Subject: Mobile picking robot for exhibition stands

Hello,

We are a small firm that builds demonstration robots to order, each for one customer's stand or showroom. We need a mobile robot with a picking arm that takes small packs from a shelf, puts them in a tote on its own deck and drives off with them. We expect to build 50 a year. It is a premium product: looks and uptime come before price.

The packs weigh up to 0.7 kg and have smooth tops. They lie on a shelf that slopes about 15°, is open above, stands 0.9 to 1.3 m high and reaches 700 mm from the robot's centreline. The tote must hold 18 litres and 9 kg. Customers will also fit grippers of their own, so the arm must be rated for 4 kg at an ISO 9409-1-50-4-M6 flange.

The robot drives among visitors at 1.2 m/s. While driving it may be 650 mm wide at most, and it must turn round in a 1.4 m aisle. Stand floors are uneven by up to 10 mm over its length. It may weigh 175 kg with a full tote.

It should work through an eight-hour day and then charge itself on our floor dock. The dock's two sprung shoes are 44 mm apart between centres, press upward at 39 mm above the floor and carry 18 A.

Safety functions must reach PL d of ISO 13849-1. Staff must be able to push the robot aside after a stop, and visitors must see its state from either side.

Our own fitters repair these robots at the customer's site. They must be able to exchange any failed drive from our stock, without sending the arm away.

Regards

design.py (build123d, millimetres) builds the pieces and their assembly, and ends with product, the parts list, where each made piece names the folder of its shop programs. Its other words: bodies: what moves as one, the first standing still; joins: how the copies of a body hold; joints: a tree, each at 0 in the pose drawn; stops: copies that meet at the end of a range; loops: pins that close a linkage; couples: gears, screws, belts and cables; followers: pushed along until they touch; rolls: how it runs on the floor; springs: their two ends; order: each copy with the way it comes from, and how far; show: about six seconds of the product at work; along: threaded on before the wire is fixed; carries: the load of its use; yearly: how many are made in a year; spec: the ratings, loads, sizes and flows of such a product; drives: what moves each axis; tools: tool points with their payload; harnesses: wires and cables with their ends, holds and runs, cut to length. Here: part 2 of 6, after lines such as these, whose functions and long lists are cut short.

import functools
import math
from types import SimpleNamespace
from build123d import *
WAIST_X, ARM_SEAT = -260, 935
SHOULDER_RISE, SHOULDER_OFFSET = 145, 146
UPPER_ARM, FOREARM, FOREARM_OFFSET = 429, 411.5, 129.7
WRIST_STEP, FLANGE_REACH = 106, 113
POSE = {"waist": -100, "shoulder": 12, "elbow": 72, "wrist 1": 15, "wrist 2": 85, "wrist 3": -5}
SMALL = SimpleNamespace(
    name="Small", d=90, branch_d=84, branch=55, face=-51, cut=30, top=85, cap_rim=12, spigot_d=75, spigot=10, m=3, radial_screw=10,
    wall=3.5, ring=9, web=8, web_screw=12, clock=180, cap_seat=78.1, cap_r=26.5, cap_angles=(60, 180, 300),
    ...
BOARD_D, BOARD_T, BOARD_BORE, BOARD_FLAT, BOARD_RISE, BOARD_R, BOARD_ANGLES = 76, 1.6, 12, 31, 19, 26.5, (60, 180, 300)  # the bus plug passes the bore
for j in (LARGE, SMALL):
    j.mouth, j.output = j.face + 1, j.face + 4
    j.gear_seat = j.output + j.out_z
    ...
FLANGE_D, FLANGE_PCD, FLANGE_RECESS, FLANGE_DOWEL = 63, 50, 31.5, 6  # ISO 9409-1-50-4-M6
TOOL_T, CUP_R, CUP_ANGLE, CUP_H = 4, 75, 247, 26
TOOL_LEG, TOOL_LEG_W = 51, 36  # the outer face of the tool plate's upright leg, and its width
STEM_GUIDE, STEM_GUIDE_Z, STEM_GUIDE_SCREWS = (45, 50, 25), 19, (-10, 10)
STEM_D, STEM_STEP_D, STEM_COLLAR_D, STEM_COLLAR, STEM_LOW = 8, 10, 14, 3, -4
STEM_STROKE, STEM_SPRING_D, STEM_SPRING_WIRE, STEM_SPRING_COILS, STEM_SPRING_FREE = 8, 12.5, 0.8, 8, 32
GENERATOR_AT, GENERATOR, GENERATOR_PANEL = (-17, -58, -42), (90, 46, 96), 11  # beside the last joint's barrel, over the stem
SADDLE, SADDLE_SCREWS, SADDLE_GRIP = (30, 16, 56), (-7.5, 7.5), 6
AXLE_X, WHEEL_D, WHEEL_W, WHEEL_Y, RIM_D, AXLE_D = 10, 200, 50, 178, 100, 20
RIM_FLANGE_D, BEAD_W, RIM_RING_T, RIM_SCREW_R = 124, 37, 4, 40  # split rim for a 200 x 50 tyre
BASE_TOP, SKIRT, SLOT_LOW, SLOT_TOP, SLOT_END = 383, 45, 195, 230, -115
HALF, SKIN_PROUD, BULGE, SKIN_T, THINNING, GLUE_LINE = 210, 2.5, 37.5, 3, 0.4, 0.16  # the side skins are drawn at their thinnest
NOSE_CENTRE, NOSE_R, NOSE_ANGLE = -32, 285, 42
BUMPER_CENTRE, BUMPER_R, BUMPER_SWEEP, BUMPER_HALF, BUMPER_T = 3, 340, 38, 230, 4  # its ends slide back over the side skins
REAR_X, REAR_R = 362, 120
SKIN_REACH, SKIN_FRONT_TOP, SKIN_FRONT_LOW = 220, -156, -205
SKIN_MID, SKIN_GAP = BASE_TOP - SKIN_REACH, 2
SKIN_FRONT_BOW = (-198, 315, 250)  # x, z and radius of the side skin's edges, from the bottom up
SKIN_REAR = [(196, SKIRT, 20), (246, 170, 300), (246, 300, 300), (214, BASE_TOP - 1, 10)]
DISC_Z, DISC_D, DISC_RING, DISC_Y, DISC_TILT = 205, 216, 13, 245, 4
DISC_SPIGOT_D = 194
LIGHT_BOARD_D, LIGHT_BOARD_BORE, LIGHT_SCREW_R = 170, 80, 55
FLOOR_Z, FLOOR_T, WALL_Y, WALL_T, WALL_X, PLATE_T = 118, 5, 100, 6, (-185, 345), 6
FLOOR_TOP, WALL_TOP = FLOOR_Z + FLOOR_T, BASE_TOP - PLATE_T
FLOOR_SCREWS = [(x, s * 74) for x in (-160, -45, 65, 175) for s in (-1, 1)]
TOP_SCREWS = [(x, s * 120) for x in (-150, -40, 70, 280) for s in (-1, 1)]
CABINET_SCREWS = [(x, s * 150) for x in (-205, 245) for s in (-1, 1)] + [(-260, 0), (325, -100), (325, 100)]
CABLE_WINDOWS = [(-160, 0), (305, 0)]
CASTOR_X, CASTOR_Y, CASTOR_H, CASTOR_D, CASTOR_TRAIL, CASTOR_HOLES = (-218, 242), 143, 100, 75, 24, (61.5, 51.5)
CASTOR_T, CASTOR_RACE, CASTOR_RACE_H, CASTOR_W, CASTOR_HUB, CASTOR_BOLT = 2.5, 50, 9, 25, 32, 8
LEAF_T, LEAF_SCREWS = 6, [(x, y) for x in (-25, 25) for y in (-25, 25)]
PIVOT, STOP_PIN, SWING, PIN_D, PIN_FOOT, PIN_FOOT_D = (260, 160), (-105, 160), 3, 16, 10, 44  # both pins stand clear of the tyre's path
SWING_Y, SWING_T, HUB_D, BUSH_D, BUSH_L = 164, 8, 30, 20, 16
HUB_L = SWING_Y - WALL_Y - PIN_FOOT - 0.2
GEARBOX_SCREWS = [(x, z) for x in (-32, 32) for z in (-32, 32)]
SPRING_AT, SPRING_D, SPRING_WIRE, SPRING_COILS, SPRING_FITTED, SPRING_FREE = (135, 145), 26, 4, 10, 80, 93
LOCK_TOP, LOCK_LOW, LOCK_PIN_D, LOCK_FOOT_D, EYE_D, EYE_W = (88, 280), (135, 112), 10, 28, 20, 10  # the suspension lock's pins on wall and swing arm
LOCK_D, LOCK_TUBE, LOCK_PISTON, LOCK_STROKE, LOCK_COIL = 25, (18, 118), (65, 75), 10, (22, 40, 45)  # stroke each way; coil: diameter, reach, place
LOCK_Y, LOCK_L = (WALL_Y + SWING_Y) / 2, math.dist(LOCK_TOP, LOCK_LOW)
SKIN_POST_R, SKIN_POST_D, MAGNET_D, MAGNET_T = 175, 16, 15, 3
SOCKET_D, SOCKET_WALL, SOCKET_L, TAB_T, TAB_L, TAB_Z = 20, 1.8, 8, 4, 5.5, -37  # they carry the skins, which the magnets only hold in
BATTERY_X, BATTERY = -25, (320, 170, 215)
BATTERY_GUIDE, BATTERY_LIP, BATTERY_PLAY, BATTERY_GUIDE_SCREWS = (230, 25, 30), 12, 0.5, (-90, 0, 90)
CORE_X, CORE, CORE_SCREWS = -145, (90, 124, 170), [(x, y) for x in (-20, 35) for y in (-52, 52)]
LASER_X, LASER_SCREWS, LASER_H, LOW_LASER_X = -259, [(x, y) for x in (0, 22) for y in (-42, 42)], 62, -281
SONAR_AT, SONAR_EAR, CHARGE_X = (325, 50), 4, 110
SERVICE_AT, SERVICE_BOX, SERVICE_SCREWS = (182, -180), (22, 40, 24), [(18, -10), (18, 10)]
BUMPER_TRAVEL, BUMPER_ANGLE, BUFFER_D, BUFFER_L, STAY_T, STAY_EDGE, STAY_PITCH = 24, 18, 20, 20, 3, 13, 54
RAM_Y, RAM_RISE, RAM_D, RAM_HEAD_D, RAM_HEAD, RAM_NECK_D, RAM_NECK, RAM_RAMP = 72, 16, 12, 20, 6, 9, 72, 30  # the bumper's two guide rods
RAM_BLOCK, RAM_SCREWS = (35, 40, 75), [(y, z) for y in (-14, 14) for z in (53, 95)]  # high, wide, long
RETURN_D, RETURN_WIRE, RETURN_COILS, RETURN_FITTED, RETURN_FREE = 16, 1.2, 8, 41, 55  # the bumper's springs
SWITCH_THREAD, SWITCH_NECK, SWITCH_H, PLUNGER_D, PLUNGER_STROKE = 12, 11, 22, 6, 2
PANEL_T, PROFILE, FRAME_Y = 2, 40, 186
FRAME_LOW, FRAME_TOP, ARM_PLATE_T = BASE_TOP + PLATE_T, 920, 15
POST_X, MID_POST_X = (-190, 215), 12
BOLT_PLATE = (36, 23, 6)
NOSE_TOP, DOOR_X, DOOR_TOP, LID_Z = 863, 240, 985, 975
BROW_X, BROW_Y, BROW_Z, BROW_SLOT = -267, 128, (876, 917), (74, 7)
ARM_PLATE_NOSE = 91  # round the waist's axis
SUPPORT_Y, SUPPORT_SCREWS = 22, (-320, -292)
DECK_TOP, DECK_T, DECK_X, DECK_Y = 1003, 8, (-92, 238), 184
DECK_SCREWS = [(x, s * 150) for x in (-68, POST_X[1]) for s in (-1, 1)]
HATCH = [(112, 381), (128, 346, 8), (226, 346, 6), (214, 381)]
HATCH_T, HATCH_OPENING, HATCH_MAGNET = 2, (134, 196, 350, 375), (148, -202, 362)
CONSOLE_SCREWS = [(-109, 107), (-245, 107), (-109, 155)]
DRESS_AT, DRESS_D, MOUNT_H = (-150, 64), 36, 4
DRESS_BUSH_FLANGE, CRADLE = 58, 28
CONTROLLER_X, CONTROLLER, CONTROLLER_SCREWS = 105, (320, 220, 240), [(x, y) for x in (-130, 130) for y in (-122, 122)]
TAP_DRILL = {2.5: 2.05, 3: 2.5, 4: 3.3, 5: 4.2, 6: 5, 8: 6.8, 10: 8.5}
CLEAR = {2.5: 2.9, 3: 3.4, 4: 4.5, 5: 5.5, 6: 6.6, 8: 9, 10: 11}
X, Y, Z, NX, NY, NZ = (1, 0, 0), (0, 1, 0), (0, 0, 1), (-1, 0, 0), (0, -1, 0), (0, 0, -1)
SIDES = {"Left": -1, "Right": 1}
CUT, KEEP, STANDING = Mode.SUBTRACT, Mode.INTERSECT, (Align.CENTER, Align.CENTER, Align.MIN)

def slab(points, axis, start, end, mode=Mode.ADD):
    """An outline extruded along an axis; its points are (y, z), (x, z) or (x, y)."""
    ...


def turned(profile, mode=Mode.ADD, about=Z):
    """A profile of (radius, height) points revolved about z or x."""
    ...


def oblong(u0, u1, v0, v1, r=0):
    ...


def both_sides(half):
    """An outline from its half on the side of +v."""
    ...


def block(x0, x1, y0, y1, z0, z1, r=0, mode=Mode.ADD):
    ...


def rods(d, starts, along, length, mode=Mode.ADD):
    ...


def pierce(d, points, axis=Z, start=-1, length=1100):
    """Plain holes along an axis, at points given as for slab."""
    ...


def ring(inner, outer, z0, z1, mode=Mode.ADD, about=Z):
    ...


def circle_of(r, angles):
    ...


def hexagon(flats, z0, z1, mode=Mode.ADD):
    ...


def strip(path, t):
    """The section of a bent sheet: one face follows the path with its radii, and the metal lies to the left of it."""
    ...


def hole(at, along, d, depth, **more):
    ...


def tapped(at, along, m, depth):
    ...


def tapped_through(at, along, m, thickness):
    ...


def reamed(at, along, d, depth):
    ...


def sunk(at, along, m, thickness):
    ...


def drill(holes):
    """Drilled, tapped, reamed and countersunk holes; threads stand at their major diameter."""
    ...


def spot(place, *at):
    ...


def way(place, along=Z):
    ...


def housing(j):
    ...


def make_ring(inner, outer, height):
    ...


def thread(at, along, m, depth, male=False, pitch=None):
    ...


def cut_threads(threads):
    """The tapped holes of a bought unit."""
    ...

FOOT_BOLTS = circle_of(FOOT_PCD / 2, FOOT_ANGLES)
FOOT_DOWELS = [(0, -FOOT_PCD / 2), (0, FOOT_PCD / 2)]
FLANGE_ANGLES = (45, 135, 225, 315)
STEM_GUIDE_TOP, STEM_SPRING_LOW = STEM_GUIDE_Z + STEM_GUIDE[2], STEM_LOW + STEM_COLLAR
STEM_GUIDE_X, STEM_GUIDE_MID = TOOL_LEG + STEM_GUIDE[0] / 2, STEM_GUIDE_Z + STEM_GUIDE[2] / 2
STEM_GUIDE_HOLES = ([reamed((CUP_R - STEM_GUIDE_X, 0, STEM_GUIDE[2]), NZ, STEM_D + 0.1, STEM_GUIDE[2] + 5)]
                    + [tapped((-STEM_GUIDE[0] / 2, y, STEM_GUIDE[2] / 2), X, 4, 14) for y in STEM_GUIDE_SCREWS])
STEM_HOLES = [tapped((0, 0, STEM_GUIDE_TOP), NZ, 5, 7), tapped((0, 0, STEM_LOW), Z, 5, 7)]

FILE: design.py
TOOL_PLATE_BOLTS = circle_of(FLANGE_PCD / 2, [a - CUP_ANGLE for a in FLANGE_ANGLES])
TOOL_PLATE_HOLES = [hole((x, y, 0), NZ, 5.8, TOOL_T + 4, ream=FLANGE_DOWEL + 0.02) for x, y in circle_of(FLANGE_PCD / 2, [-CUP_ANGLE])]


def make_tool_plate():
    """Its leg is bent up beside the flange and carries the stem's guide; x points to the stem."""
    half, rim = TOOL_LEG_W / 2, FLANGE_D / 2 + 2
    with BuildPart() as part:
        slab(oblong(-rim, rim, -rim, rim, 12), Z, -TOOL_T, 0)
        slab(strip([(0, -TOOL_T), (TOOL_LEG, -TOOL_T, 2.5 * TOOL_T), (TOOL_LEG, STEM_GUIDE_TOP)], TOOL_T), Y, -half, half)
        pierce(CLEAR[6], TOOL_PLATE_BOLTS, Z, -TOOL_T)
        pierce(CLEAR[4], [(y, STEM_GUIDE_MID) for y in STEM_GUIDE_SCREWS], X)
        drill(TOOL_PLATE_HOLES)
    return part.part


def make_stem_guide():
    return bar(STEM_GUIDE, STEM_GUIDE_HOLES)


def suction_stem_profile():
    """It gives way when the cup meets a pack. Its step stops it under the guide, and the hose elbow on top."""
    bore, r, step, collar, stop = TAP_DRILL[5] / 2, STEM_D / 2 - 0.02, STEM_STEP_D / 2, STEM_COLLAR_D / 2, STEM_GUIDE_Z - STEM_STROKE
    return [(bore, STEM_LOW), (collar, STEM_LOW), (collar, STEM_SPRING_LOW), (step, STEM_SPRING_LOW), (step, stop), (r, stop),
            (r, STEM_GUIDE_TOP - 0.6), (r - 0.3, STEM_GUIDE_TOP), (bore, STEM_GUIDE_TOP)]


def make_suction_stem():
    return lathe_piece(suction_stem_profile(), STEM_HOLES)


def make_stem_spring():
    return make_ring(STEM_SPRING_D - 2 * STEM_SPRING_WIRE, STEM_SPRING_D, STEM_GUIDE_Z - STEM_SPRING_LOW)  # 3.9 N at rest, 6.5 N pushed home; its coils are drawn as a sleeve


def make_cup_fitting():
    with BuildPart() as part:
        hexagon(8, -3, 0)
        ring(0, 5, 0, 4.5)
        ring(0, 6, -8, -3)
        pierce(2.5, [(0, 0)], Z, -9)
    return part.part


def make_suction_cup():
    with BuildPart() as part:
        turned([(3, -3), (5, -3), (5, -8), (12.8, -13.5), (7.5, -19), (15, 0.6 - CUP_H), (15, -CUP_H), (13.8, -CUP_H), (5.5, -19), (10.6, -13.5), (3, -8.5)])
    return part.part


ELBOW_MOUTH = (0, 17, 8.5)


def make_hose_fitting():
    """A swivelling elbow; the hose leaves along y."""
    _, reach, rise = ELBOW_MOUTH
    with BuildPart() as part:
        hexagon(10, 0, 3.5)
        ring(0, 9.5, 3.5, 13)
        ring(0, 5, -4, 0)
        rods(8, [(0, 0, rise)], Y, reach)
        pierce(2.5, [(0, 0)], Z, -5, rise + 7)
        pierce(2.4, [(0, rise)], Y, 0)
    return part.part


GENERATOR_FACE, GENERATOR_GRIP, DISPLAY = -GENERATOR[1] - GENERATOR_PANEL, 42, oblong(-26, 0, 22, 46, 2)
GENERATOR_SCREWS = [(-GENERATOR_AT[0], z) for z in (10, SADDLE[2] - 8)]
GENERATOR_SOCKETS, GENERATOR_PORT = [(GENERATOR[0] / 2 + 6, -GENERATOR[1] / 2 + y, 26) for y in (-5, 13)], (-GENERATOR[0] / 2 - 8, -12, 8)
SILENCER_AT, FILTER_AT = (-35, -37, GENERATOR[2]), (-14, -12, GENERATOR[2])
GENERATOR_THREADS = [thread(at, NZ, 5, 6) for at in (SILENCER_AT, FILTER_AT)]


def make_vacuum_generator():
    """An upright pump, with the vacuum switch and its display on the outer face."""
    long, wide, high = GENERATOR
    with BuildPart() as part:
        block(-long / 2, long / 2, -wide, 0, 0, high, 5)
        chamfer(part.edges().group_by(Axis.Z)[-1], 2)
        slab(oblong(6 - long / 2, long / 2 - 6, 3, 64, 4), Y, GENERATOR_FACE, -wide)
        slab(DISPLAY, Y, GENERATOR_FACE, GENERATOR_FACE + 3, CUT)
        slab(oblong(8 - wide, -8, 52, 78, 3), X, long / 2, long / 2 + 8)  # vent valve
        rods(12, GENERATOR_SOCKETS, NX, 6)
        rods(10, [GENERATOR_PORT], X, 8)
        pierce(CLEAR[4], GENERATOR_SCREWS, Y, GENERATOR_FACE)
        pierce(8, GENERATOR_SCREWS, Y, GENERATOR_FACE, -GENERATOR_FACE - GENERATOR_GRIP)
        cut_threads(GENERATOR_THREADS)
    return part.part


def make_generator_display():
    with BuildPart() as part:
        slab(DISPLAY, Y, GENERATOR_FACE + 1, GENERATOR_FACE + 3)
    return part.part


def make_silencer():
    with BuildPart() as part:
        hexagon(10, 0, 4)
        turned([(0, -4), (2.5, -4), (2.5, 4), (5, 4), (4, 17, 1.5), (0, 17)])
    return part.part


def make_vent_filter():
    with BuildPart() as part:
        hexagon(14, 0, 5)
        turned([(0, -4), (2.5, -4), (2.5, 5), (8, 5), (8, 21), (9, 21), (9, 29, 3), (0, 29)])
    return part.part


SADDLE_SEATS = [(x, -math.sqrt(SMALL.d ** 2 / 4 - x ** 2), SMALL.seat + SMALL.ring / 2) for x in SADDLE_SCREWS]  # over the thick ring that carries the reducer
HAND_HOLES = [tapped(at, Y, 4, 7) for at in SADDLE_SEATS]
SADDLE_HOLES = ([hole((x, GENERATOR_AT[1], z), Y, CLEAR[4], SADDLE[1] + 2) for x, _, z in SADDLE_SEATS]
                + [tapped_through((0, GENERATOR_AT[1], GENERATOR_AT[2] + z), Y, 4, SADDLE[1]) for _, z in GENERATOR_SCREWS])
SADDLE_COUNTERBORE = (8, SADDLE_SEATS[0][1] - SADDLE_GRIP - GENERATOR_AT[1])  # across, deep


def make_hand_housing():
    """The small joints' casting, tapped for the generator's saddle."""
    with BuildPart() as part:
        add(housing(SMALL))
        drill(HAND_HOLES)
    return part.part


def make_generator_saddle():
    (wide, thick, high), (_, y, z) = SADDLE, GENERATOR_AT
    with BuildPart() as part:
        block(-wide / 2, wide / 2, y, y + thick, z, z + high)
        ring(0, SMALL.d, z, z + high, CUT)
        pierce(SADDLE_COUNTERBORE[0], [(u, v) for u, _, v in SADDLE_SEATS], Y, y, SADDLE_COUNTERBORE[1])
        drill(SADDLE_HOLES)
    return part.part


def strap_eye(d):
    return (d + DRESS_D) / 2 + 2


def make_strap(d):
    """Hook-and-loop strap round a link, with an eye for the sleeve."""
    with BuildPart() as part:
        ring(0, d + 2.4, -4, 4)
        rods(DRESS_D + 3, [(strap_eye(d), 0, -4)], Z, 8)
        ring(0, d, -5, 5, CUT)
        pierce(DRESS_D, [(strap_eye(d), 0)], Z, -6)
    return part.part


def make_cradle(d):
    """Tie mount with a soft base, which is stuck round a barrel of this diameter. z is the barrel's axis."""
    with BuildPart() as part:
        ring(0, d + 2.8, -CRADLE / 2, CRADLE / 2)
        block(0, d, -CRADLE / 2, CRADLE / 2, -CRADLE, CRADLE, mode=KEEP)
        block(d / 2, d / 2 + MOUNT_H, -6, 6, -6, 6)
        block(d / 2 + 1.4, d / 2 + MOUNT_H - 1, -7, 7, -2.5, 2.5, mode=CUT)
        block(d / 2 + 1.4, d / 2 + MOUNT_H - 1, -2.5, 2.5, -7, 7, mode=CUT)
        ring(0, d, -CRADLE, CRADLE, CUT)
    return part.part


def arm_frames():
    """For each joint, the places of its housing and of its output."""
    turn, wrist = lambda name: Rot(0, 0, POSE[name]), Pos(0, 0, -WRIST_STEP) * Rot(0, -90, 0)
    o1 = Pos(WAIST_X, 0, ARM_SEAT + SHOULDER_RISE) * Rot(0, 0, 270)
    h1 = o1 * turn("waist")
    o2 = h1 * Pos(SHOULDER_OFFSET, 0, 0) * Rot(0, 90, 0) * Rot(0, 0, 180)
    h2 = o2 * turn("shoulder")
    h3 = h2 * Pos(UPPER_ARM, 0, 0) * Rot(0, 0, 180)
    o3 = h3 * Rot(0, 0, 180) * turn("elbow")
    h4 = o3 * Pos(FOREARM, 0, -FOREARM_OFFSET) * Rot(0, 180, 0)
    o4 = h4 * Rot(0, 0, 180) * turn("wrist 1")
    h5 = o4 * wrist
    o5 = h5 * Rot(0, 0, 180) * turn("wrist 2")
    h6 = o5 * wrist
    return dict(zip(POSE, [(h1, o1), (h2, o2), (h3, o3), (h4, o4), (h5, o5), (h6, h6 * turn("wrist 3"))]))


# ======== Base: chassis and running gear

def nose_path(r, half, end, centre=NOSE_CENTRE, sweep=NOSE_ANGLE):
    """Plan of the nose, from its end on the right side round to the left."""
    apex = centre - r / math.cos(math.radians(sweep))
    return both_sides([(end, half), (apex + half * math.tan(math.radians(sweep)), half, 30), (apex, 0, r)])


def rear_path(inset=0, end=DOOR_X):
    return both_sides([(end, inset - HALF), (REAR_X - inset, inset - HALF, REAR_R - inset)])


def body_plan(inset):
    return nose_path(NOSE_R - inset, HALF - inset, 0)[1:-1] + rear_path(inset)[1:-1]


def on_nose(r, angle, z):
    return Pos(NOSE_CENTRE, 0, z) * Rot(0, 0, 180 + angle) * Pos(r, 0, 0)


ANGLE_LEG, ANGLE_DROP, ANGLE_T, ANGLE_SCREWS, ANGLE_MAGNET = 40, 44, 3, (-18, -32), -25
MAGNET_INSET = SKIN_T + MAGNET_T
FRONT_ANGLES = [on_nose(NOSE_R - MAGNET_INSET - 0.1, a, WALL_TOP) for a in (-33, 0, 33)]
REAR_ANGLES = [Pos(REAR_X - REAR_R, s * (HALF - REAR_R), WALL_TOP) * Rot(0, 0, 50 * s) * Pos(REAR_R - MAGNET_INSET - 0.26, 0, 0) for s in (-1, 1)]  # beside the battery's way out
REAR_ANGLES.append(Pos(REAR_X - MAGNET_INSET, 0, FLOOR_Z))
BUFFER_SEAT = Pos(BUMPER_CENTRE, 0, 0) * Rot(0, 0, -BUMPER_ANGLE) * Pos(BUMPER_T + BUFFER_L + 0.15 - BUMPER_R, 0, 0) * Rot(0, -90, 0)  # on the right stay; x is up
BUFFERS, STAY_BEND = [BUFFER_SEAT * Pos(s * STAY_PITCH / 2, 0, 0) for s in (-1, 1)], spot(BUFFER_SEAT, 0, -STAY_EDGE, 0)[:2]
STAYS = {side: Pos(0, 0, FLOOR_TOP + RAM_RISE) * Rot(90 - 90 * s, 0, 0) for side, s in SIDES.items()}
RAMS = {side: Plane((STAY_BEND[0] + STAY_T, s * RAM_Y, FLOOR_TOP + RAM_RISE), Z, X).location for side, s in SIDES.items()}  # z runs back from the stay, x is up
BATTERY_ANGLES = [Pos(BATTERY_X, 0, FLOOR_TOP) * Rot(180, 0, 0), Pos(BATTERY_X + BATTERY[0], 20, FLOOR_TOP) * Rot(0, 180, 0)]
HATCH_ANGLE = Pos(*HATCH_MAGNET[:2], WALL_TOP) * Rot(0, 0, -90)
LOW_LASER_SCREWS = [(0, -31), (0, 31)]
SONAR_SCREWS, CHARGE_SCREWS = [(-8, -18), (-8, 18)], [(-25, 0), (25, 0)]


def angle_holes(places, t):
    return [tapped_through(spot(p, x, 0, 0), way(p), 4, t) for p in places for x in ANGLE_SCREWS]


FLOOR_HOLES = (angle_holes(REAR_ANGLES[2:] + BATTERY_ANGLES, FLOOR_T)
               + [tapped_through((cx + x, y, FLOOR_Z), Z, 5, FLOOR_T) for cx in CASTOR_X for x, y in LEAF_SCREWS]
               + [tapped_through((LOW_LASER_X + x, y, FLOOR_Z), Z, 4, FLOOR_T) for x, y in LOW_LASER_SCREWS]
               + [tapped_through((CHARGE_X + x, y, FLOOR_Z), Z, 5, FLOOR_T) for x, y in CHARGE_SCREWS]
               + [tapped_through((SONAR_AT[0] + x, s * SONAR_AT[1] + y, FLOOR_Z), Z, 4, FLOOR_T) for s in (-1, 1) for x, y in SONAR_SCREWS]
               + [tapped_through(spot(ram, -RAM_RISE, y, z), NZ, 5, FLOOR_T) for ram in RAMS.values() for y, z in RAM_SCREWS])


def make_angle_bracket():
    with BuildPart() as part:
        slab(strip([(0, -ANGLE_DROP), (0, 0, 2 * ANGLE_T), (-ANGLE_LEG, 0)], ANGLE_T), Y, -15, 15)
        pierce(CLEAR[4], [(x, 0) for x in ANGLE_SCREWS], Z, -ANGLE_T)
        slab(oblong(-6, 6, TAB_Z - TAB_T / 2, TAB_Z + TAB_T / 2 + 0.5, 0.5), X, -ANGLE_T, 0, CUT)  # for a skin's tab
    return part.part


def make_bumper_stay():
    """It joins a guide rod to two rubber mounts, which let the bumper turn when one corner is struck."""
    half, (x, _) = STAY_PITCH / 2 + STAY_EDGE, STAY_BEND
    with BuildPart() as part:
        slab(strip([spot(BUFFER_SEAT, 0, STAY_EDGE, 0)[:2], (*STAY_BEND, 2 * STAY_T), (x, RAM_Y - STAY_EDGE)], STAY_T), Z, -half, half)
        pierce(CLEAR[6], [(RAM_Y, 0)], X, x, STAY_T)
        rods(CLEAR[6], [spot(place, 0, 0, 1) for place in BUFFERS], way(BUFFER_SEAT, NZ), STAY_T + 2, CUT)
    return part.part


RAM_MOUTH = RAM_HEAD + BUMPER_TRAVEL
RAM_L, RAM_BLOCK_TOP, RETURN_SEAT = RAM_MOUTH + RAM_BLOCK[2], RAM_BLOCK[0] - RAM_RISE, RAM_HEAD + RETURN_FITTED
RAM_HOLES = [tapped((0, 0, 0), Z, 6, 11), tapped((0, 0, RAM_L), NZ, 5, 9)]
RAM_BLOCK_HOLES = ([hole((RAM_BLOCK_TOP, 0, RAM_NECK), NX, SWITCH_THREAD - 1, RAM_BLOCK_TOP - 1, tap=SWITCH_THREAD, tap_depth=SWITCH_NECK + 2, pitch=1),
                    reamed((0, 0, RAM_L), NZ, RAM_D + 0.2, RAM_L - RETURN_SEAT + 5)] + [hole((RAM_BLOCK_TOP, y, z), NX, CLEAR[5], RAM_BLOCK[0] + 3) for y, z in RAM_SCREWS])


def bumper_rod_profile():
    """The switch's plunger rests in its neck. The ramp opens the switch within 1.1 mm, and the plunger rides on the shank for the last 20.4."""
    r, neck = RAM_D / 2, RAM_NECK_D / 2
    ramp = 1 + (r - neck) / math.tan(math.radians(RAM_RAMP))
    return [(0, 0), (RAM_HEAD_D / 2, 0), (RAM_HEAD_D / 2, RAM_HEAD), (r, RAM_HEAD), (r, RAM_NECK - ramp), (neck, RAM_NECK - 1), (neck, RAM_NECK + 1), (r, RAM_NECK + ramp),
            (r, RAM_L - 0.8), (r - 0.8, RAM_L), (0, RAM_L)]


def make_bumper_rod():
    return lathe_piece(bumper_rod_profile(), RAM_HOLES)


def make_bumper_guide():
    """It guides a rod, seats its spring and carries its switch; the rod's head stops on its front face."""
    with BuildPart() as part:
        block(-RAM_RISE, RAM_BLOCK_TOP, -RAM_BLOCK[1] / 2, RAM_BLOCK[1] / 2, RAM_MOUTH, RAM_L)
        ring(0, RETURN_D + 1, RAM_MOUTH, RETURN_SEAT, CUT)
        drill(RAM_BLOCK_HOLES)
    return part.part


def make_bumper_spring():
    return make_ring(RETURN_D - 2 * RETURN_WIRE, RETURN_D, RETURN_FITTED)  # 11 N at rest, 31 N pushed home; its coils are drawn as a sleeve


def make_chassis_floor():
    with BuildPart() as part:
        slab(both_sides([(352, WALL_Y, 10), (-263, WALL_Y, 6), (-263, 52, 4), (-302, 52, 10)]), Z, FLOOR_Z, FLOOR_TOP)  # the bumper's stays pass beside its tongue
        block(CORE_X - 22, CORE_X + 32, -38, 38, FLOOR_Z, FLOOR_TOP, 8, CUT)
        pierce(CLEAR[6], FLOOR_SCREWS)
        pierce(CLEAR[5], [(CORE_X + x, y) for x, y in CORE_SCREWS] + [(LASER_X + x, y) for x, y in LASER_SCREWS])
        drill(FLOOR_HOLES)
    return part.part


SKIN_POSTS = [(AXLE_X + x, SKIN_MID + z) for x, z in circle_of(SKIN_POST_R, (0, 90, 180))]
DOOR_SCREWS = [(WALL_X[1] - 14, z) for z in (170, 320)]
BATTERY_MID, BATTERY_GUIDE_TOP = BATTERY_X + BATTERY[0] / 2, FLOOR_TOP + WALL_T + BATTERY[2] + BATTERY_PLAY + BATTERY_LIP
BATTERY_GUIDE_BOLTS = [(BATTERY_MID + x, BATTERY_GUIDE_TOP - BATTERY_LIP / 2) for x in BATTERY_GUIDE_SCREWS]
BATTERY_GUIDE_Y = WALL_Y - WALL_T - BATTERY_GUIDE[1] / 2
BATTERY_REBATE = (BATTERY[1] / 2 + BATTERY_PLAY - BATTERY_GUIDE_Y, BATTERY_GUIDE[2] - BATTERY_LIP)
BATTERY_GUIDE_HOLES = [tapped((x, BATTERY_GUIDE[1] / 2, BATTERY_GUIDE[2] - BATTERY_LIP / 2), NY, 5, 13) for x in BATTERY_GUIDE_SCREWS]


def make_battery_guide():
    """The battery's upper edge slides in its rebate, which holds it across and down."""
    long, wide, _ = BATTERY_GUIDE
    with BuildPart() as part:
        add(bar(BATTERY_GUIDE, BATTERY_GUIDE_HOLES))
        block(-long, long, -wide, BATTERY_REBATE[0], 0, BATTERY_REBATE[1], mode=CUT)
    return part.part


def wall_holes(s):
    return ([sunk((x, y, FLOOR_TOP + WALL_T), NZ, 6, WALL_T) for x, y in FLOOR_SCREWS if y * s > 0] + [tapped_through((x, y, WALL_TOP), NZ, 6, WALL_T) for x, y in TOP_SCREWS if y * s > 0]
            + [tapped_through((x, s * WALL_Y, z), (0, -s, 0), 4, WALL_T) for x, z in DOOR_SCREWS])


def left_hand(right):
    with BuildPart() as part:
        add(mirror(right, Plane.XZ, mode=Mode.PRIVATE))
    return part.part


@functools.cache
def make_right_chassis_wall():
    with BuildPart() as part:
        slab(strip([(64, FLOOR_TOP), (WALL_Y, FLOOR_TOP, 2.5 * WALL_T), (WALL_Y, WALL_TOP - WALL_T, 1.5 * WALL_T), (130, WALL_TOP - WALL_T)], WALL_T), X, *WALL_X)
        slab(oblong(CORE_X - 25, CORE_X + 65, 205, 300, 12), Y, 90, 110, CUT)
        pierce(8.2, [PIVOT, STOP_PIN, LOCK_TOP], Y)
        pierce(CLEAR[6], SKIN_POSTS, Y)
        pierce(CLEAR[5], BATTERY_GUIDE_BOLTS, Y)
        drill(wall_holes(1))
    return part.part


def make_left_chassis_wall():
    return left_hand(make_right_chassis_wall())


POST_FEET = [(x, s * FRAME_Y) for s in (-1, 1) for x in (*POST_X, MID_POST_X)]
PEG_D, PEG_R = 8, SPRING_D / 2 - SPRING_WIRE - 0.4
TOP_PLATE_HOLES = (angle_holes(FRONT_ANGLES + REAR_ANGLES[:2] + [HATCH_ANGLE], PLATE_T) + [sunk((x, y, BASE_TOP), NZ, 6, PLATE_T + 1) for x, y in TOP_SCREWS]
                   + [tapped_through((x, y, BASE_TOP), NZ, 6, PLATE_T) for x, y in CABINET_SCREWS]
                   + [tapped_through((SERVICE_AT[0] + x, SERVICE_AT[1] + y, BASE_TOP), NZ, 4, PLATE_T) for x, y in SERVICE_SCREWS]
                   + [hole((SPRING_AT[0], s * SPRING_AT[1], WALL_TOP), Z, PEG_D - 0.2, PLATE_T + 4, ream=PEG_D) for s in (-1, 1)])


def cable_windows():
    for x, y in CABLE_WINDOWS:
        block(x - 35, x + 35, y - 70, y + 70, 0, FRAME_TOP, 12, CUT)


def make_top_plate():
    with BuildPart() as part:
        slab(body_plan(6), Z, WALL_TOP, BASE_TOP)
        cable_windows()
        pierce(17, POST_FEET)
        drill(TOP_PLATE_HOLES)
    return part.part


def make_battery_door():
    x, y = WALL_X[1] + 6, WALL_Y + PANEL_T
    with BuildPart() as part:
        slab(strip(both_sides([(x - 30, -y), (x, -y, 4)]), PANEL_T), Z, 140, 345)
        for z in (200, 220, 240):
            slab(oblong(-55, 55, z, z + 8, 3.5), X, x - 5, x + 1, CUT)
        pierce(5, DOOR_SCREWS, Y, -HALF)
    return part.part


CASTOR_BOLTS = [(a * CASTOR_HOLES[0] / 2, b * CASTOR_HOLES[1] / 2) for a in (-1, 1) for b in (-1, 1)]


def make_castor_leaf():
    with BuildPart() as part:
        block(-43, 43, -CASTOR_Y - 39, CASTOR_Y + 39, 0, LEAF_T, 17)
        block(-50, -36, -28, 28, 0, LEAF_T, 5, CUT)  # room for the low laser
        pierce(CLEAR[8], [(x, y + s * CASTOR_Y) for x, y in CASTOR_BOLTS for s in (-1, 1)])
        pierce(CLEAR[5], LEAF_SCREWS)
    return part.part


LEAF_BLOCK = (70, 70, FLOOR_Z - CASTOR_H - LEAF_T)
LEAF_BLOCK_HOLES = [hole((x, y, 0), Z, CLEAR[5], LEAF_BLOCK[2] + 3) for x, y in LEAF_SCREWS]


def bar(size, holes=()):
    with BuildPart() as part:
        Box(*size, align=STANDING)
        if holes:
            drill(holes)
    return part.part


def make_leaf_block():
    return bar(LEAF_BLOCK, LEAF_BLOCK_HOLES)


CASTOR_AXLE = Pos(-CASTOR_TRAIL, 0, CASTOR_D / 2 - CASTOR_H) * Rot(90, 0, 0)


def make_castor_plate():
    floor, down = 2 * CASTOR_T + CASTOR_RACE_H, {"rotation": (180, 0, 0), "align": STANDING}
    with BuildPart() as part:
        block(-38.5, 38.5, -33.5, 33.5, -CASTOR_T, 0, 2.5 * CASTOR_T)
        pierce(8.2, CASTOR_BOLTS, Z, -3)
        with Locations((0, 0, -CASTOR_T)):  # upper ball race
            Cone(0.36 * CASTOR_RACE, 0.46 * CASTOR_RACE, 0.45 * CASTOR_RACE_H, **down)
        with Locations((0, 0, -floor / 2 - 0.2)):  # king pin, riveted under the fork
            Cylinder(CASTOR_BOLT / 2 + 1, floor + 0.4 - CASTOR_T)
        with Locations((0, 0, -floor - 0.2)):
            Cone(0.8 * CASTOR_BOLT + 1, 0.6 * CASTOR_BOLT, 0.3 * CASTOR_BOLT, **down)
        Cylinder(0.8 * CASTOR_BOLT, CASTOR_T, mode=CUT)
    return part.part


def make_castor_fork():
    top, (x, _, z), wide = -CASTOR_T - CASTOR_RACE_H, CASTOR_AXLE.position, CASTOR_HUB + 2 * CASTOR_T
    with BuildPart() as part:
        with BuildSketch(Plane.YZ):  # a crown and two legs
            with Locations((0, top - CASTOR_H)):
                RectangleRounded(wide, 2 * CASTOR_H, 2.5 * CASTOR_T)
                RectangleRounded(CASTOR_HUB, 2 * CASTOR_H - 2 * CASTOR_T, 1.5 * CASTOR_T, mode=CUT)
        extrude(amount=2 * CASTOR_D, both=True)
        with BuildSketch(Plane.XZ):
            with Locations((x, z)):
                Circle(1.3 * CASTOR_BOLT)
            with Locations((0, top - CASTOR_RACE_H / 2)):
                Rectangle(CASTOR_RACE, CASTOR_RACE_H)
            make_hull()
        extrude(amount=CASTOR_D, both=True, mode=KEEP)
        with Locations((0, 0, top)):  # lower ball race
            Cone(CASTOR_RACE / 2, 0.46 * CASTOR_RACE, CASTOR_RACE_H / 2, align=STANDING)
            Cylinder(CASTOR_BOLT / 2 + 1.1, 3 * CASTOR_RACE_H, mode=CUT)
        with Locations(CASTOR_AXLE):
            Cylinder(CASTOR_BOLT / 2, wide + 1.6 * CASTOR_BOLT)
        for s in (-1, 1):  # bolt head and nut
            with BuildSketch(Plane((x, s * wide / 2, z), X, (0, s, 0))):
                RegularPolygon(0.8 * CASTOR_BOLT, 6, major_radius=False)
            extrude(amount=0.65 * CASTOR_BOLT)
    return part.part

def make_castor_wheel():
    with BuildPart() as part:
        with Locations(CASTOR_AXLE):
            Cylinder(CASTOR_D / 2, CASTOR_W)
        fillet(part.edges().filter_by(GeomType.CIRCLE), 0.16 * CASTOR_W)
        with Locations(*[CASTOR_AXLE * Pos(0, 0, s * CASTOR_W / 2) for s in (-1, 1)]):
            Cylinder(0.38 * CASTOR_D, 0.06 * CASTOR_W, mode=CUT)
            Cylinder(0.33 * CASTOR_D, 0.6 * CASTOR_W, mode=CUT)
        with Locations(CASTOR_AXLE):
            Cylinder(0.9 * CASTOR_BOLT + 2, CASTOR_HUB - 0.4)
            Cylinder(CASTOR_BOLT / 2 + 0.1, 2 * CASTOR_HUB, mode=CUT)
    return part.part


def make_swing_arm():
    """It leads from a pivot behind the axle, so that braking presses the tyre on the floor."""
    (px, pz), (sx, sz), tower = PIVOT, STOP_PIN, SPRING_AT[0]
    reach, rise = math.dist(PIVOT, STOP_PIN), math.degrees(math.atan2(sz - pz, sx - px))
    with BuildPart() as part:
        slab([(sx - 24, sz + 40, 20), (sx - 24, sz - 36, 24), (AXLE_X - 48, 52, 15), (AXLE_X + 70, 52, 15), (tower + 50, 118, 30), (px + 27, 118, 24), (px + 27, pz + 27, 24),
              (tower + 27, 220, 20), (tower + 27, 307, 8), (tower - 27, 307, 8), (tower - 27, sz, 30), (sx + 45, sz, 15), (sx + 22, sz + 40, 20)], Y, 0, SWING_T)
        pierce(SKIN_POST_D + 10, SKIN_POSTS[:1], Y)
        with BuildSketch(Plane.XZ):  # the slot's ends stop the swing
            with BuildLine(mode=Mode.PRIVATE):
                arc = CenterArc(PIVOT, reach, rise - SWING + 0.025, 2 * SWING - 0.05)
            SlotArc(arc, PIN_D + 0.4)
        extrude(amount=-SWING_T, mode=CUT)
        pierce(HUB_D + 0.3, [PIVOT], Y)
        pierce(8.2, [LOCK_LOW], Y)
        pierce(42, [(AXLE_X, WHEEL_D / 2)], Y)
        pierce(CLEAR[8], [(AXLE_X + x, WHEEL_D / 2 + z) for x, z in GEARBOX_SCREWS], Y)
    return part.part


PIVOT_HUB_PROFILE = [(BUSH_D / 2 + 0.5, 0), (HUB_D / 2, 0), (HUB_D / 2, HUB_L + SWING_T), (BUSH_D / 2 + 0.5, HUB_L + SWING_T), (BUSH_D / 2, HUB_L + SWING_T - 0.5), (BUSH_D / 2, 0.5)]


def lathe_piece(profile, holes=()):
    with BuildPart() as part:
        turned(profile)
        if holes:
            drill(holes)
    return part.part


def make_pivot_hub():
    return lathe_piece(PIVOT_HUB_PROFILE)


PIN_L = SWING_Y + SWING_T - WALL_Y + 0.2
PIN_PROFILE = [(0, 0), (PIN_FOOT_D / 2, 0), (PIN_FOOT_D / 2, PIN_FOOT), (PIN_D / 2 - 0.03, PIN_FOOT), (PIN_D / 2 - 0.03, PIN_L - 0.8), (PIN_D / 2 - 0.8, PIN_L), (0, PIN_L)]
PIN_HOLES = [tapped((0, 0, 0), Z, 8, 15), tapped((0, 0, PIN_L), NZ, 8, 17)]


def make_suspension_pin():
    return lathe_piece(PIN_PROFILE, PIN_HOLES)


LOCK_SHOULDER, LOCK_PIN_L = LOCK_Y - WALL_Y - EYE_W / 2 - 0.3, LOCK_Y - WALL_Y + EYE_W / 2 + 0.3
LOCK_PIN_PROFILE = [(0, 0), (LOCK_FOOT_D / 2, 0), (LOCK_FOOT_D / 2, 8), (EYE_D / 2 - 2, LOCK_SHOULDER), (LOCK_PIN_D / 2 - 0.02, LOCK_SHOULDER),
                    (LOCK_PIN_D / 2 - 0.02, LOCK_PIN_L - 0.6), (LOCK_PIN_D / 2 - 0.6, LOCK_PIN_L), (0, LOCK_PIN_L)]
LOCK_PIN_HOLES = [tapped((0, 0, 0), Z, 8, 14), tapped((0, 0, LOCK_PIN_L), NZ, 5, 9)]


def make_lock_pin():
    return lathe_piece(LOCK_PIN_PROFILE, LOCK_PIN_HOLES)


def make_suspension_lock():
    """An oil-filled strut whose valve is open only while the wheel brakes are; z runs from its upper eye to its lower one."""
    coil, reach, place = LOCK_COIL
    with BuildPart() as part:
        ring(0, EYE_D, -EYE_W / 2, EYE_W / 2, about=X)
        block(-EYE_W / 2, EYE_W / 2, -7, 7, 0, LOCK_TUBE[0])
        ring(0, LOCK_D, *LOCK_TUBE)
        rods(coil, [(0, 0, place)], NY, reach)
        ring(0, LOCK_D - 4, LOCK_PISTON[0] - LOCK_STROKE, LOCK_PISTON[1] + LOCK_STROKE, CUT)
        pierce(EYE_W - 1.9, [(0, 0)], Z, LOCK_PISTON[1])
        pierce(LOCK_PIN_D, [(0, 0)], X, -EYE_W)
    return part.part


def make_lock_rod():
    with BuildPart() as part:
        ring(0, LOCK_D - 4.1, *LOCK_PISTON)
        ring(0, EYE_W - 2, LOCK_PISTON[1], LOCK_L)
        rods(EYE_D, [(-EYE_W / 2, 0, LOCK_L)], X, EYE_W)
        pierce(LOCK_PIN_D, [(0, LOCK_L)], X, -EYE_W)
    return part.part


SPRING_SEAT_HOLES = [hole((0, 0, 0), NZ, PEG_D - 0.2, SWING_T + 4, ream=PEG_D)]


def make_spring_seat():
    half = SWING_Y - SPRING_AT[1]
    with BuildPart() as part:
        block(-half, half, -half, half, -SWING_T, 0, 2)
        drill(SPRING_SEAT_HOLES)
    return part.part


PEG_PROFILE = [(0, -5.5), (PEG_D / 2 - 0.4, -5.5), (PEG_D / 2 + 0.02, -5), (PEG_D / 2 + 0.02, 0), (PEG_R, 0), (PEG_R, 10), (PEG_R - 2, 18), (0, 18)]


def make_spring_peg():
    return lathe_piece(PEG_PROFILE)


def make_suspension_spring():
    return make_ring(SPRING_D - 2 * SPRING_WIRE, SPRING_D, SPRING_FITTED)  # 230 N under the tyre, with the drive unit's weight; its coils are drawn as a sleeve


# The drive unit's frame: z runs outward along the axle from the gearbox's face, y points up.
HUB_Z, HUB_LENGTH, KEY, KEY_L = WHEEL_Y - SWING_Y, 36, 6, 25
MOTOR_OUTLETS = (125, 165)  # phases, signals
GEARBOX_THREADS = [thread((x, y, 0), NZ, 8, 14) for x, y in GEARBOX_SCREWS]
AXLE_THREADS = [thread((0, 0, HUB_Z + HUB_LENGTH - 0.5), NZ, 8, 17)]
BEAD = ((WHEEL_W - BEAD_W) / 2, (WHEEL_W + BEAD_W) / 2)
WHEEL_HUB_PROFILE = [(AXLE_D / 2 + 0.5, 0), (RIM_FLANGE_D / 2 - 1, 0), (RIM_FLANGE_D / 2, 1), (RIM_FLANGE_D / 2, BEAD[0] - 1), (RIM_FLANGE_D / 2 - 1, BEAD[0]), (RIM_D / 2, BEAD[0]),
                     (RIM_D / 2, BEAD[1] - 2), (RIM_D / 2 - 1, BEAD[1]), (RIM_SCREW_R - 8, BEAD[1]), (RIM_SCREW_R - 10, HUB_LENGTH), (AXLE_D / 2 + 0.01, HUB_LENGTH), (AXLE_D / 2 + 0.01, 0.5)]
RIM_SCREWS = circle_of(RIM_SCREW_R, 6)
WHEEL_HUB_HOLES = [tapped((x, y, BEAD[1]), NZ, 5, 14) for x, y in RIM_SCREWS]


def make_gear_motor():
    with BuildPart() as part:
        block(-44, 44, -44, 44, -56, 0, 10)
        rods(56, [(0, 44, -30)], Y, 96)  # motor
        rods(52, [(0, 140, -30)], Y, 46)  # brake and encoder
        rods(18, [(34, y, -30) for y in MOTOR_OUTLETS], NX, 68)  # cable outlets on either side
        ring(0, 28.2, -40, 0, CUT)
        ring(0, 50, -30.1, -19.9, CUT)
        cut_threads(GEARBOX_THREADS)
    return part.part


def make_gear_motor_shaft():
    with BuildPart() as part:
        ring(0, 28, -39, HUB_Z)
        ring(0, 49, -30, -20)
        ring(0, AXLE_D, 0, HUB_Z + HUB_LENGTH - 0.5)
        block(AXLE_D / 2 - 3.5, AXLE_D, -KEY / 2, KEY / 2, HUB_Z + 3, HUB_Z + 3 + KEY_L, mode=CUT)
        cut_threads(AXLE_THREADS)
    return part.part


def make_wheel_hub():
    with BuildPart() as part:
        turned(WHEEL_HUB_PROFILE)
        block(0, AXLE_D / 2 + 2.8, -KEY / 2, KEY / 2, 0, HUB_LENGTH, mode=CUT)  # keyway to DIN 6885
        drill(WHEEL_HUB_HOLES)
    return part.part


def make_rim_ring():
    with BuildPart() as part:
        ring(2 * RIM_SCREW_R - 16, RIM_FLANGE_D, 0, RIM_RING_T)
        pierce(CLEAR[5], RIM_SCREWS)
    return part.part


def make_tyre():
    """Its beads are stretched on the rim and squeezed between the flange and the ring."""
    bore, neck, squeeze = RIM_D / 2 - 0.2, RIM_FLANGE_D / 2 + 0.5, 0.5
    side = [(bore, BEAD[0] - squeeze), (neck, BEAD[0] - squeeze), (neck + 8, 0, 10), (WHEEL_D / 2, 0, 14)]
    return lathe_piece(side + [(p[0], WHEEL_W - p[1], *p[2:]) for p in side[::-1]])


# ======== Base: skins and light discs

def skin_y(x, z):
    """How far out the side skin's face lies."""
    return HALF + SKIN_PROUD + BULGE * (1 - ((x - AXLE_X) / SKIN_REACH) ** 2) * (1 - ((z - SKIN_MID) / SKIN_REACH) ** 2)


def skin_face(lift=0):
    poles = [(k * 1.1 * SKIN_REACH, 1 + (-1) ** k * 1.1 ** 2) for k in (-1, 0, 1)]  # of a parabola, a tenth past its reach
    return Face.make_bezier_surface([[(AXLE_X + x, HALF + SKIN_PROUD + lift + BULGE * a * b, SKIN_MID + z) for x, a in poles] for z, b in poles])


SIDE_SKIN = [(SKIN_FRONT_LOW, SKIRT, 10), *SKIN_REAR, (SKIN_FRONT_TOP, BASE_TOP - 1, 10), SKIN_FRONT_BOW, (SKIN_FRONT_LOW, SLOT_TOP, 2),
             (SLOT_END, SLOT_TOP, 6), (SLOT_END, SLOT_LOW, 6), (SKIN_FRONT_LOW, SLOT_LOW, 2)]
DISC_HOLE = (AXLE_X, DISC_Z - 0.3)
TRIM_HOLE_D, TRIM_HOLE_R = 4.5, 103  # under the light ring's rim; they hold the skin while it is trimmed
TRIM_HOLES = [(round(AXLE_X + x), round(DISC_Z + z)) for x, z in circle_of(TRIM_HOLE_R, 4)]


@functools.cache
def make_right_side_skin():
    with BuildPart() as part:
        add(Solid.extrude(skin_face(-THINNING), (0, THINNING - SKIN_T, 0)))
        slab(SIDE_SKIN, Y, 0, 300, KEEP)
        pierce(DISC_SPIGOT_D + 0.3, [DISC_HOLE], Y)
        pierce(TRIM_HOLE_D, TRIM_HOLES, Y)
    return part.part


def make_left_side_skin():
    with BuildPart() as part:
        add(left_hand(make_right_side_skin()))
        slab(oblong(*HATCH_OPENING, 6), Y, -300, 0, CUT)
    return part.part


def make_service_hatch():
    """Its plug lies in the skin's opening and a magnet holds it; it is pulled off by its edge to reach the network socket."""
    (x0, x1, z0, z1), (x, y, z) = HATCH_OPENING, HATCH_MAGNET
    with BuildPart() as plug:
        slab(oblong(x0 + 0.4, x1 - 0.4, z0 + 0.4, z1 - 0.4, 5.6), Y, HALF - 2, 300)
        rods(MAGNET_D + 2, [(x, MAGNET_T - y, z)], Y, 10)
        add(Solid.extrude(skin_face(HATCH_T / 2), (0, -30, 0)), mode=KEEP)
    with BuildPart() as part:
        add(Solid.extrude(skin_face(0.2), (0, HATCH_T, 0)))
        slab(HATCH, Y, 0, 300, KEEP)
        add(plug.part)
    return left_hand(part.part)


def make_skin_tab():
    """Cemented inside the front and rear skins, it rests in the slot of an angle bracket."""
    with BuildPart() as part:
        slab(both_sides([(0, MAGNET_D / 2), (-TAB_L, 0.8)]), Z, -TAB_T / 2, TAB_T / 2)
    return part.part


def make_front_skin():
    with BuildPart() as part:
        slab(strip(nose_path(NOSE_R, HALF, SKIN_FRONT_TOP), SKIN_T), Z, SLOT_TOP, BASE_TOP)
        joint = [(SKIN_FRONT_TOP, BASE_TOP, 0), SKIN_FRONT_BOW, (SKIN_FRONT_LOW, SLOT_TOP, 0)]
        slab([(x - SKIN_GAP, z, r) for x, z, r in joint] + [(0, SLOT_TOP), (0, BASE_TOP)], Y, -300, 300, CUT)
    return part.part


SONAR_EYES = [(s * SONAR_AT[1] + y, FLOOR_Z - 18) for s in (-1, 1) for y in (-14, 14)]


def make_rear_skin():
    """Its wings follow the round rear edges of the side skins."""
    (low, _, _), *bow, (top, _, _) = [(x + SKIN_GAP, z, r) for x, z, r in SKIN_REAR]
    with BuildPart() as part:
        slab(strip(rear_path(end=low - SKIN_GAP), SKIN_T), Z, SKIRT, BASE_TOP)
        slab([(0, SKIRT), (low, SKIRT), *bow, (top, BASE_TOP), (0, BASE_TOP)], Y, -300, 300, CUT)
        pierce(22, SONAR_EYES, X)
    return part.part


def make_bumper():
    with BuildPart() as part:
        slab(strip(nose_path(BUMPER_R, BUMPER_HALF, SKIN_FRONT_LOW - 6, BUMPER_CENTRE, BUMPER_SWEEP), BUMPER_T), Z, SKIRT, SLOT_LOW)
        slab([(BUMPER_CENTRE, 0)] + [(BUMPER_CENTRE + x, y) for x, y in circle_of(400, (164, 196))], Z, 58, 76, CUT)  # window of the low laser
        for stay in STAYS.values():
            rods(CLEAR[6], [(stay * place).position for place in BUFFERS], way(stay * BUFFER_SEAT), 40, CUT)
    return part.part


def make_slot_floor():
    gap = BUMPER_T + 0.1
    with BuildPart() as part:
        slab(nose_path(BUMPER_R - gap, BUMPER_HALF - gap, SKIN_FRONT_LOW - BUMPER_TRAVEL - 3, BUMPER_CENTRE, BUMPER_SWEEP), Z, SLOT_LOW - 1 - BUMPER_T, SLOT_LOW - 1)
        block(LASER_X - BUMPER_TRAVEL - 37, 0, -48, 48, 0, SLOT_TOP, 36, CUT)
    return part.part


def make_rubber_mount():
    with BuildPart() as part:
        ring(0, BUFFER_D, 0, BUFFER_L)
        cut_threads(MOUNT_THREADS)
    return part.part


MOUNT_THREADS = [thread((0, 0, 0), Z, 6, 6.5), thread((0, 0, BUFFER_L), NZ, 6, 6.5)]
LIGHT_SCREWS, LIGHT_BOARD_Z, LIGHT_PLUG = circle_of(LIGHT_SCREW_R, (65, 115, 270)), -8, (0, 60)


def disc_frame(s):
    return Plane((AXLE_X, s * DISC_Y, DISC_Z), (-s, 0, 0), (0, s, 0)).location * Rot(-DISC_TILT, 0, 0)


def make_light_ring():
    """Its spigot sits in the skin, and its rim lies on the skin's face."""
    r = DISC_D / 2
    with BuildPart() as rebate:
        ring(DISC_SPIGOT_D, DISC_D + 2, -13, 0)
        add(disc_frame(1).inverse() * Solid.extrude(skin_face(-0.1), (0, -20, 0)), mode=KEEP)
    with BuildPart() as part:
        turned([(0, -12), (r, -12), (r, 0, 3), (r - DISC_RING, 0), (r - DISC_RING, -2), (r - DISC_RING - 5, -2), (r - DISC_RING - 5, -10), (0, -10)])
        add(rebate.part, mode=CUT)
        rods(7, [(x, y, LIGHT_BOARD_Z) for x, y in LIGHT_SCREWS], NZ, 8.5)
        pierce(2.4, LIGHT_SCREWS, Z, -17)
        pierce(22, [LIGHT_PLUG], Z, -13)
    return part.part


def make_disc_cover():
    r = DISC_D / 2 - DISC_RING - 0.3
    return lathe_piece([(0, 4), (r / 2, 4, 600), (r - 6, -2), (r, -2), (r, 0.3), (r / 2, 6, 700), (0, 6)])


def make_light_board():
    with BuildPart() as part:
        ring(LIGHT_BOARD_BORE, LIGHT_BOARD_D, 0, BOARD_T)
        pierce(3.2, LIGHT_SCREWS)
    return part.part


POST_SLOPE = math.degrees(math.atan(2 * BULGE * SKIN_POST_R / SKIN_REACH ** 2))
POST_L = skin_y(*SKIN_POSTS[0]) - SKIN_T - WALL_Y - (MAGNET_T + GLUE_LINE) / math.cos(math.radians(POST_SLOPE))
SKIN_POST_HOLES = [tapped((0, 0, 0), Z, 6, 11)]
POST_TIP = Pos(0, 0, POST_L) * Rot(0, POST_SLOPE, 0)


def make_skin_post():
    with BuildPart() as part:
        ring(0, SKIN_POST_D, 0, POST_L + 5)
        with Locations(POST_TIP * Pos(0, 0, 10)):
            Box(40, 40, 20, mode=CUT)
        drill(SKIN_POST_HOLES)
    return part.part


SOCKET_RISE = MAGNET_T / math.cos(math.radians(POST_SLOPE))


def make_skin_socket():
    """Cemented inside a side skin round its magnet, it slips over the post; z = 0 is the post's tip."""
    with BuildPart() as part:
        ring(SOCKET_D - 2 * SOCKET_WALL, SOCKET_D, -SOCKET_L, SOCKET_L)
        with Locations(Pos(0, 0, SOCKET_RISE) * Rot(0, POST_SLOPE, 0) * Pos(0, 0, 10)):
            Box(40, 40, 20, mode=CUT)
    return part.part


# ======== Base: electrics

CORE_THREADS = [thread((x, y, 0), Z, 5, 9) for x, y in CORE_SCREWS]
LASER_THREADS = [thread((x, y, 0), Z, 5, 9) for x, y in LASER_SCREWS]


def make_battery():
    long, wide, high = BATTERY
    with BuildPart() as part:
        block(0, long, -wide / 2, wide / 2, 0, high, 8)
        for x in (25, long - 55):
            block(x, x + 30, -50, 50, high - 22, high, 10, CUT)  # grips
    return part.part


def make_core():
    long, wide, high = CORE
    with BuildPart() as part:
        block(-long / 2, long / 2, -wide / 2, wide / 2, 0, high, 4)
        block(-long, long, -42, 42, 0, 3, mode=CUT)
        for y in range(-48, 49, 12):
            block(long / 2 - 5, long, y - 3, y + 3, 20, high, mode=CUT)  # cooling ribs
        cut_threads(CORE_THREADS)
    return part.part


def make_safety_laser():
    with BuildPart() as part:
        block(-45, 45, -50, 50, 0, LASER_H, 14)
        block(-45, 45, -35, 35, 0, 3, mode=CUT)
        turned([(0, LASER_H), (32, LASER_H), (42, 98), (42, 104, 2), (0, 104)])
        cut_threads(LASER_THREADS)
    return part.part


def make_low_laser():
    with BuildPart() as part:
        block(-25, 25, -25, 25, -38, 0, 4)
        block(-8, 8, -36, 36, -3, 0, 3)
        turned([(0, -38), (22, -38), (19, -66, 3), (0, -66)])
        pierce(CLEAR[4], LOW_LASER_SCREWS, Z, -4)
    return part.part


def make_sonar_pair():
    with BuildPart() as part:
        block(0, 22, -28, 28, -32, 0, 3)
        block(-15, 3, -25, 25, -SONAR_EAR, 0, 3)
        rods(20, [(22, y, -18) for y in (-14, 14)], X, 14)
        pierce(CLEAR[4], SONAR_SCREWS, Z, -SONAR_EAR)
    return part.part


PLUNGER_TIP = RAM_NECK_D / 2 - RAM_BLOCK_TOP


def make_bumper_switch():
    """It is screwed into the guide up to its hexagon, at z = 0."""
    with BuildPart() as part:
        ring(0, SWITCH_THREAD, -SWITCH_NECK, 0)
        hexagon(17, 0, 8)
        ring(0, 16, 8, SWITCH_H)
        ring(0, PLUNGER_D + 0.1, -SWITCH_NECK, 0, CUT)
        ring(0, PLUNGER_D + 2.1, 0, 2 + PLUNGER_STROKE, CUT)
    return part.part


def make_switch_plunger():
    r = PLUNGER_D / 2
    return lathe_piece([(0, PLUNGER_TIP), (r, PLUNGER_TIP, r - 0.1), (r, 0), (r + 1, 0), (r + 1, 2), (0, 2)])


def make_service_socket():
    """It hangs under the top plate, its free RJ45 port toward the hatch."""
    wide, long, high = SERVICE_BOX
    with BuildPart() as part:
        block(-wide / 2, wide / 2, -long / 2, long / 2, -high, 0, 2)
        block(0, wide + 2, -16, 16, -3, 0, 3)
        block(-6, 6, -long / 2, 14 - long / 2, -19, -10, mode=CUT)
        pierce(CLEAR[4], SERVICE_SCREWS, Z, -4)
    return part.part


CHARGE_BLOCK, CHARGE_GRIP, CHARGE_GROOVE, CONTACT_Y, CONTACT_T, CONTACT_SCREWS = (100, 70, 75), 70, 12, 22, 4, (-38, 38)  # the contacts lie below the skirt
CHARGE_BLOCK_HOLES = ([hole((x, y, z), along, CLEAR[5], CHARGE_BLOCK[2] / 2 + 3) for x, y in CHARGE_SCREWS for z, along in ((0, Z), (CHARGE_BLOCK[2], NZ))]
                      + [tapped((x, s * CONTACT_Y, 0), Z, 4, 14) for x in CONTACT_SCREWS for s in (-1, 1)])
CONTACT_HOLES = [sunk((x, 0, -CONTACT_T), Z, 4, CONTACT_T) for x in CONTACT_SCREWS]


def make_charging_block():
    long, _, high = CHARGE_BLOCK
    with BuildPart() as part:
        add(bar(CHARGE_BLOCK, CHARGE_BLOCK_HOLES))
        block(-long, long, -CHARGE_GROOVE / 2, CHARGE_GROOVE / 2, 0, high - CHARGE_GRIP, mode=CUT)  # it sinks the screws' heads
    return part.part


def make_charging_contact():
    """Its rear end is turned up to lead the dock's shoe on."""
    with BuildPart() as part:
        slab(strip([(-60, -CONTACT_T), (56, -CONTACT_T, 2.5 * CONTACT_T), (80, 6)], CONTACT_T), Y, -10, 10)
        drill(CONTACT_HOLES)
    return part.part


# ======== Cabinet: frame

def profile_outline():
    """40 x 40 profile with four slots of 8."""
    half = PROFILE / 2
    side = [(half - 1.5, -half), (half, 1.5 - half)] + both_sides([(half, -4), (half - 4.3, -4), (half - 4.3, -9), (half - 8.4, -9), (half - 12.2, -5)])
    return [[(x, y), (-y, x), (-x, -y), (y, -x)][k] for k in range(4) for x, y in side]


PROFILE_VOIDS = [oblong(x - 3, x + 3, y - 3, y + 3) for x in (-14.5, 14.5) for y in (-14.5, 14.5)]
POST_H, RAIL_L = FRAME_TOP - FRAME_LOW, POST_X[1] - POST_X[0] - PROFILE
MID_POST_H = POST_H - 2 * PROFILE


def end_threads(length, depth):
    return [tapped((0, 0, 0), Z, 8, depth), tapped((0, 0, length), NZ, 8, depth)]


def cross_holes(*heights):
    return [hole((-PROFILE / 2, 0, z), X, CLEAR[8], PROFILE + 4) for z in heights]


POST_HOLES = cross_holes(PROFILE / 2, POST_H - PROFILE / 2) + end_threads(POST_H, 20)
RAIL_HOLES = cross_holes(MID_POST_X - POST_X[0] - PROFILE / 2) + end_threads(RAIL_L, 23)
MID_POST_HOLES = end_threads(MID_POST_H, 23)


def profile(length, holes):
    with BuildPart() as part:
        slab(profile_outline(), Z, 0, length)
        for void in PROFILE_VOIDS:
            slab(void, Z, 0, length, CUT)
        pierce(TAP_DRILL[8], [(0, 0)])
        drill(holes)
    return part.part


def make_post():
    return profile(POST_H, POST_HOLES)


def make_rail():
    return profile(RAIL_L, RAIL_HOLES)


def make_middle_post():
    return profile(MID_POST_H, MID_POST_HOLES)


def make_bolt_plate():
    """It bridges the profile's slot under a frame bolt's head."""
    long, wide, thick = BOLT_PLATE
    with BuildPart() as part:
        block(-long / 2, long / 2, -wide / 2, wide / 2, 0, thick, 2)
        pierce(CLEAR[8], [(0, 0)])
    return part.part


def make_cabinet_floor():
    with BuildPart() as part:
        slab(body_plan(4), Z, BASE_TOP, FRAME_LOW)
        cable_windows()
        pierce(CLEAR[8], POST_FEET)
        pierce(CLEAR[6], CABINET_SCREWS)
        drill(CABINET_FLOOR_HOLES)
    return part.part


CABINET_FLOOR_HOLES = [tapped_through((CONTROLLER_X + x, y, FRAME_LOW), NZ, 5, PLATE_T) for x, y in CONTROLLER_SCREWS]
RISER_X, RISER_SCREWS = DECK_X[0] - 3, [(DECK_X[0] + 8, s * 115) for s in (-1, 1)]
ARM_PLATE = both_sides([(-98, 90, 10), (-52, 90, 8), (-52, HALF - 4, 8), (-219, HALF - 4, 8), (BROW_X + 2, BROW_Y, 8), (BROW_X + 2, ARM_PLATE_NOSE, 10), (WAIST_X - ARM_PLATE_NOSE, ARM_PLATE_NOSE, 75)])
CONSOLE_WAY = (-160, 130)
TAIL_SCREWS = [(-64, s * FRAME_Y) for s in (-1, 1)]  # they hold the plate down on the rails when the arm reaches forward
ARM_PLATE_HOLES = ([hole((POST_X[0], s * FRAME_Y, ARM_SEAT), NZ, CLEAR[8], 19) for s in (-1, 1)] + [tapped_through((WAIST_X + x, y, ARM_SEAT), NZ, 10, ARM_PLATE_T) for x, y in FOOT_BOLTS]
                   + [hole((WAIST_X + x, y, ARM_SEAT), NZ, 5.8, 11, ream=6) for x, y in FOOT_DOWELS] + [hole((x, y, ARM_SEAT), NZ, CLEAR[6], 19) for x, y in TAIL_SCREWS]
                   + [sunk((x, s * SUPPORT_Y, ARM_SEAT), NZ, 6, 16) for x in SUPPORT_SCREWS for s in (-1, 1)]
                   + [hole((x, s * y, ARM_SEAT), NZ, CLEAR[3], 17) for x, y in CONSOLE_SCREWS for s in (-1, 1)]
                   + [tapped_through((x, y, ARM_SEAT), NZ, 6, ARM_PLATE_T) for x, y in DECK_SCREWS[:2]] + [tapped((x, y, ARM_SEAT), NZ, 4, 8) for x, y in RISER_SCREWS])
ARM_PLATE_WAY, ARM_PLATE_WAYS = 50, [(WAIST_X, 0), (CONSOLE_WAY[0], -CONSOLE_WAY[1]), DRESS_AT]


def make_arm_plate():
    with BuildPart() as part:
        slab(ARM_PLATE, Z, FRAME_TOP, ARM_SEAT)
        pierce(ARM_PLATE_WAY, ARM_PLATE_WAYS)
        drill(ARM_PLATE_HOLES)
    return part.part
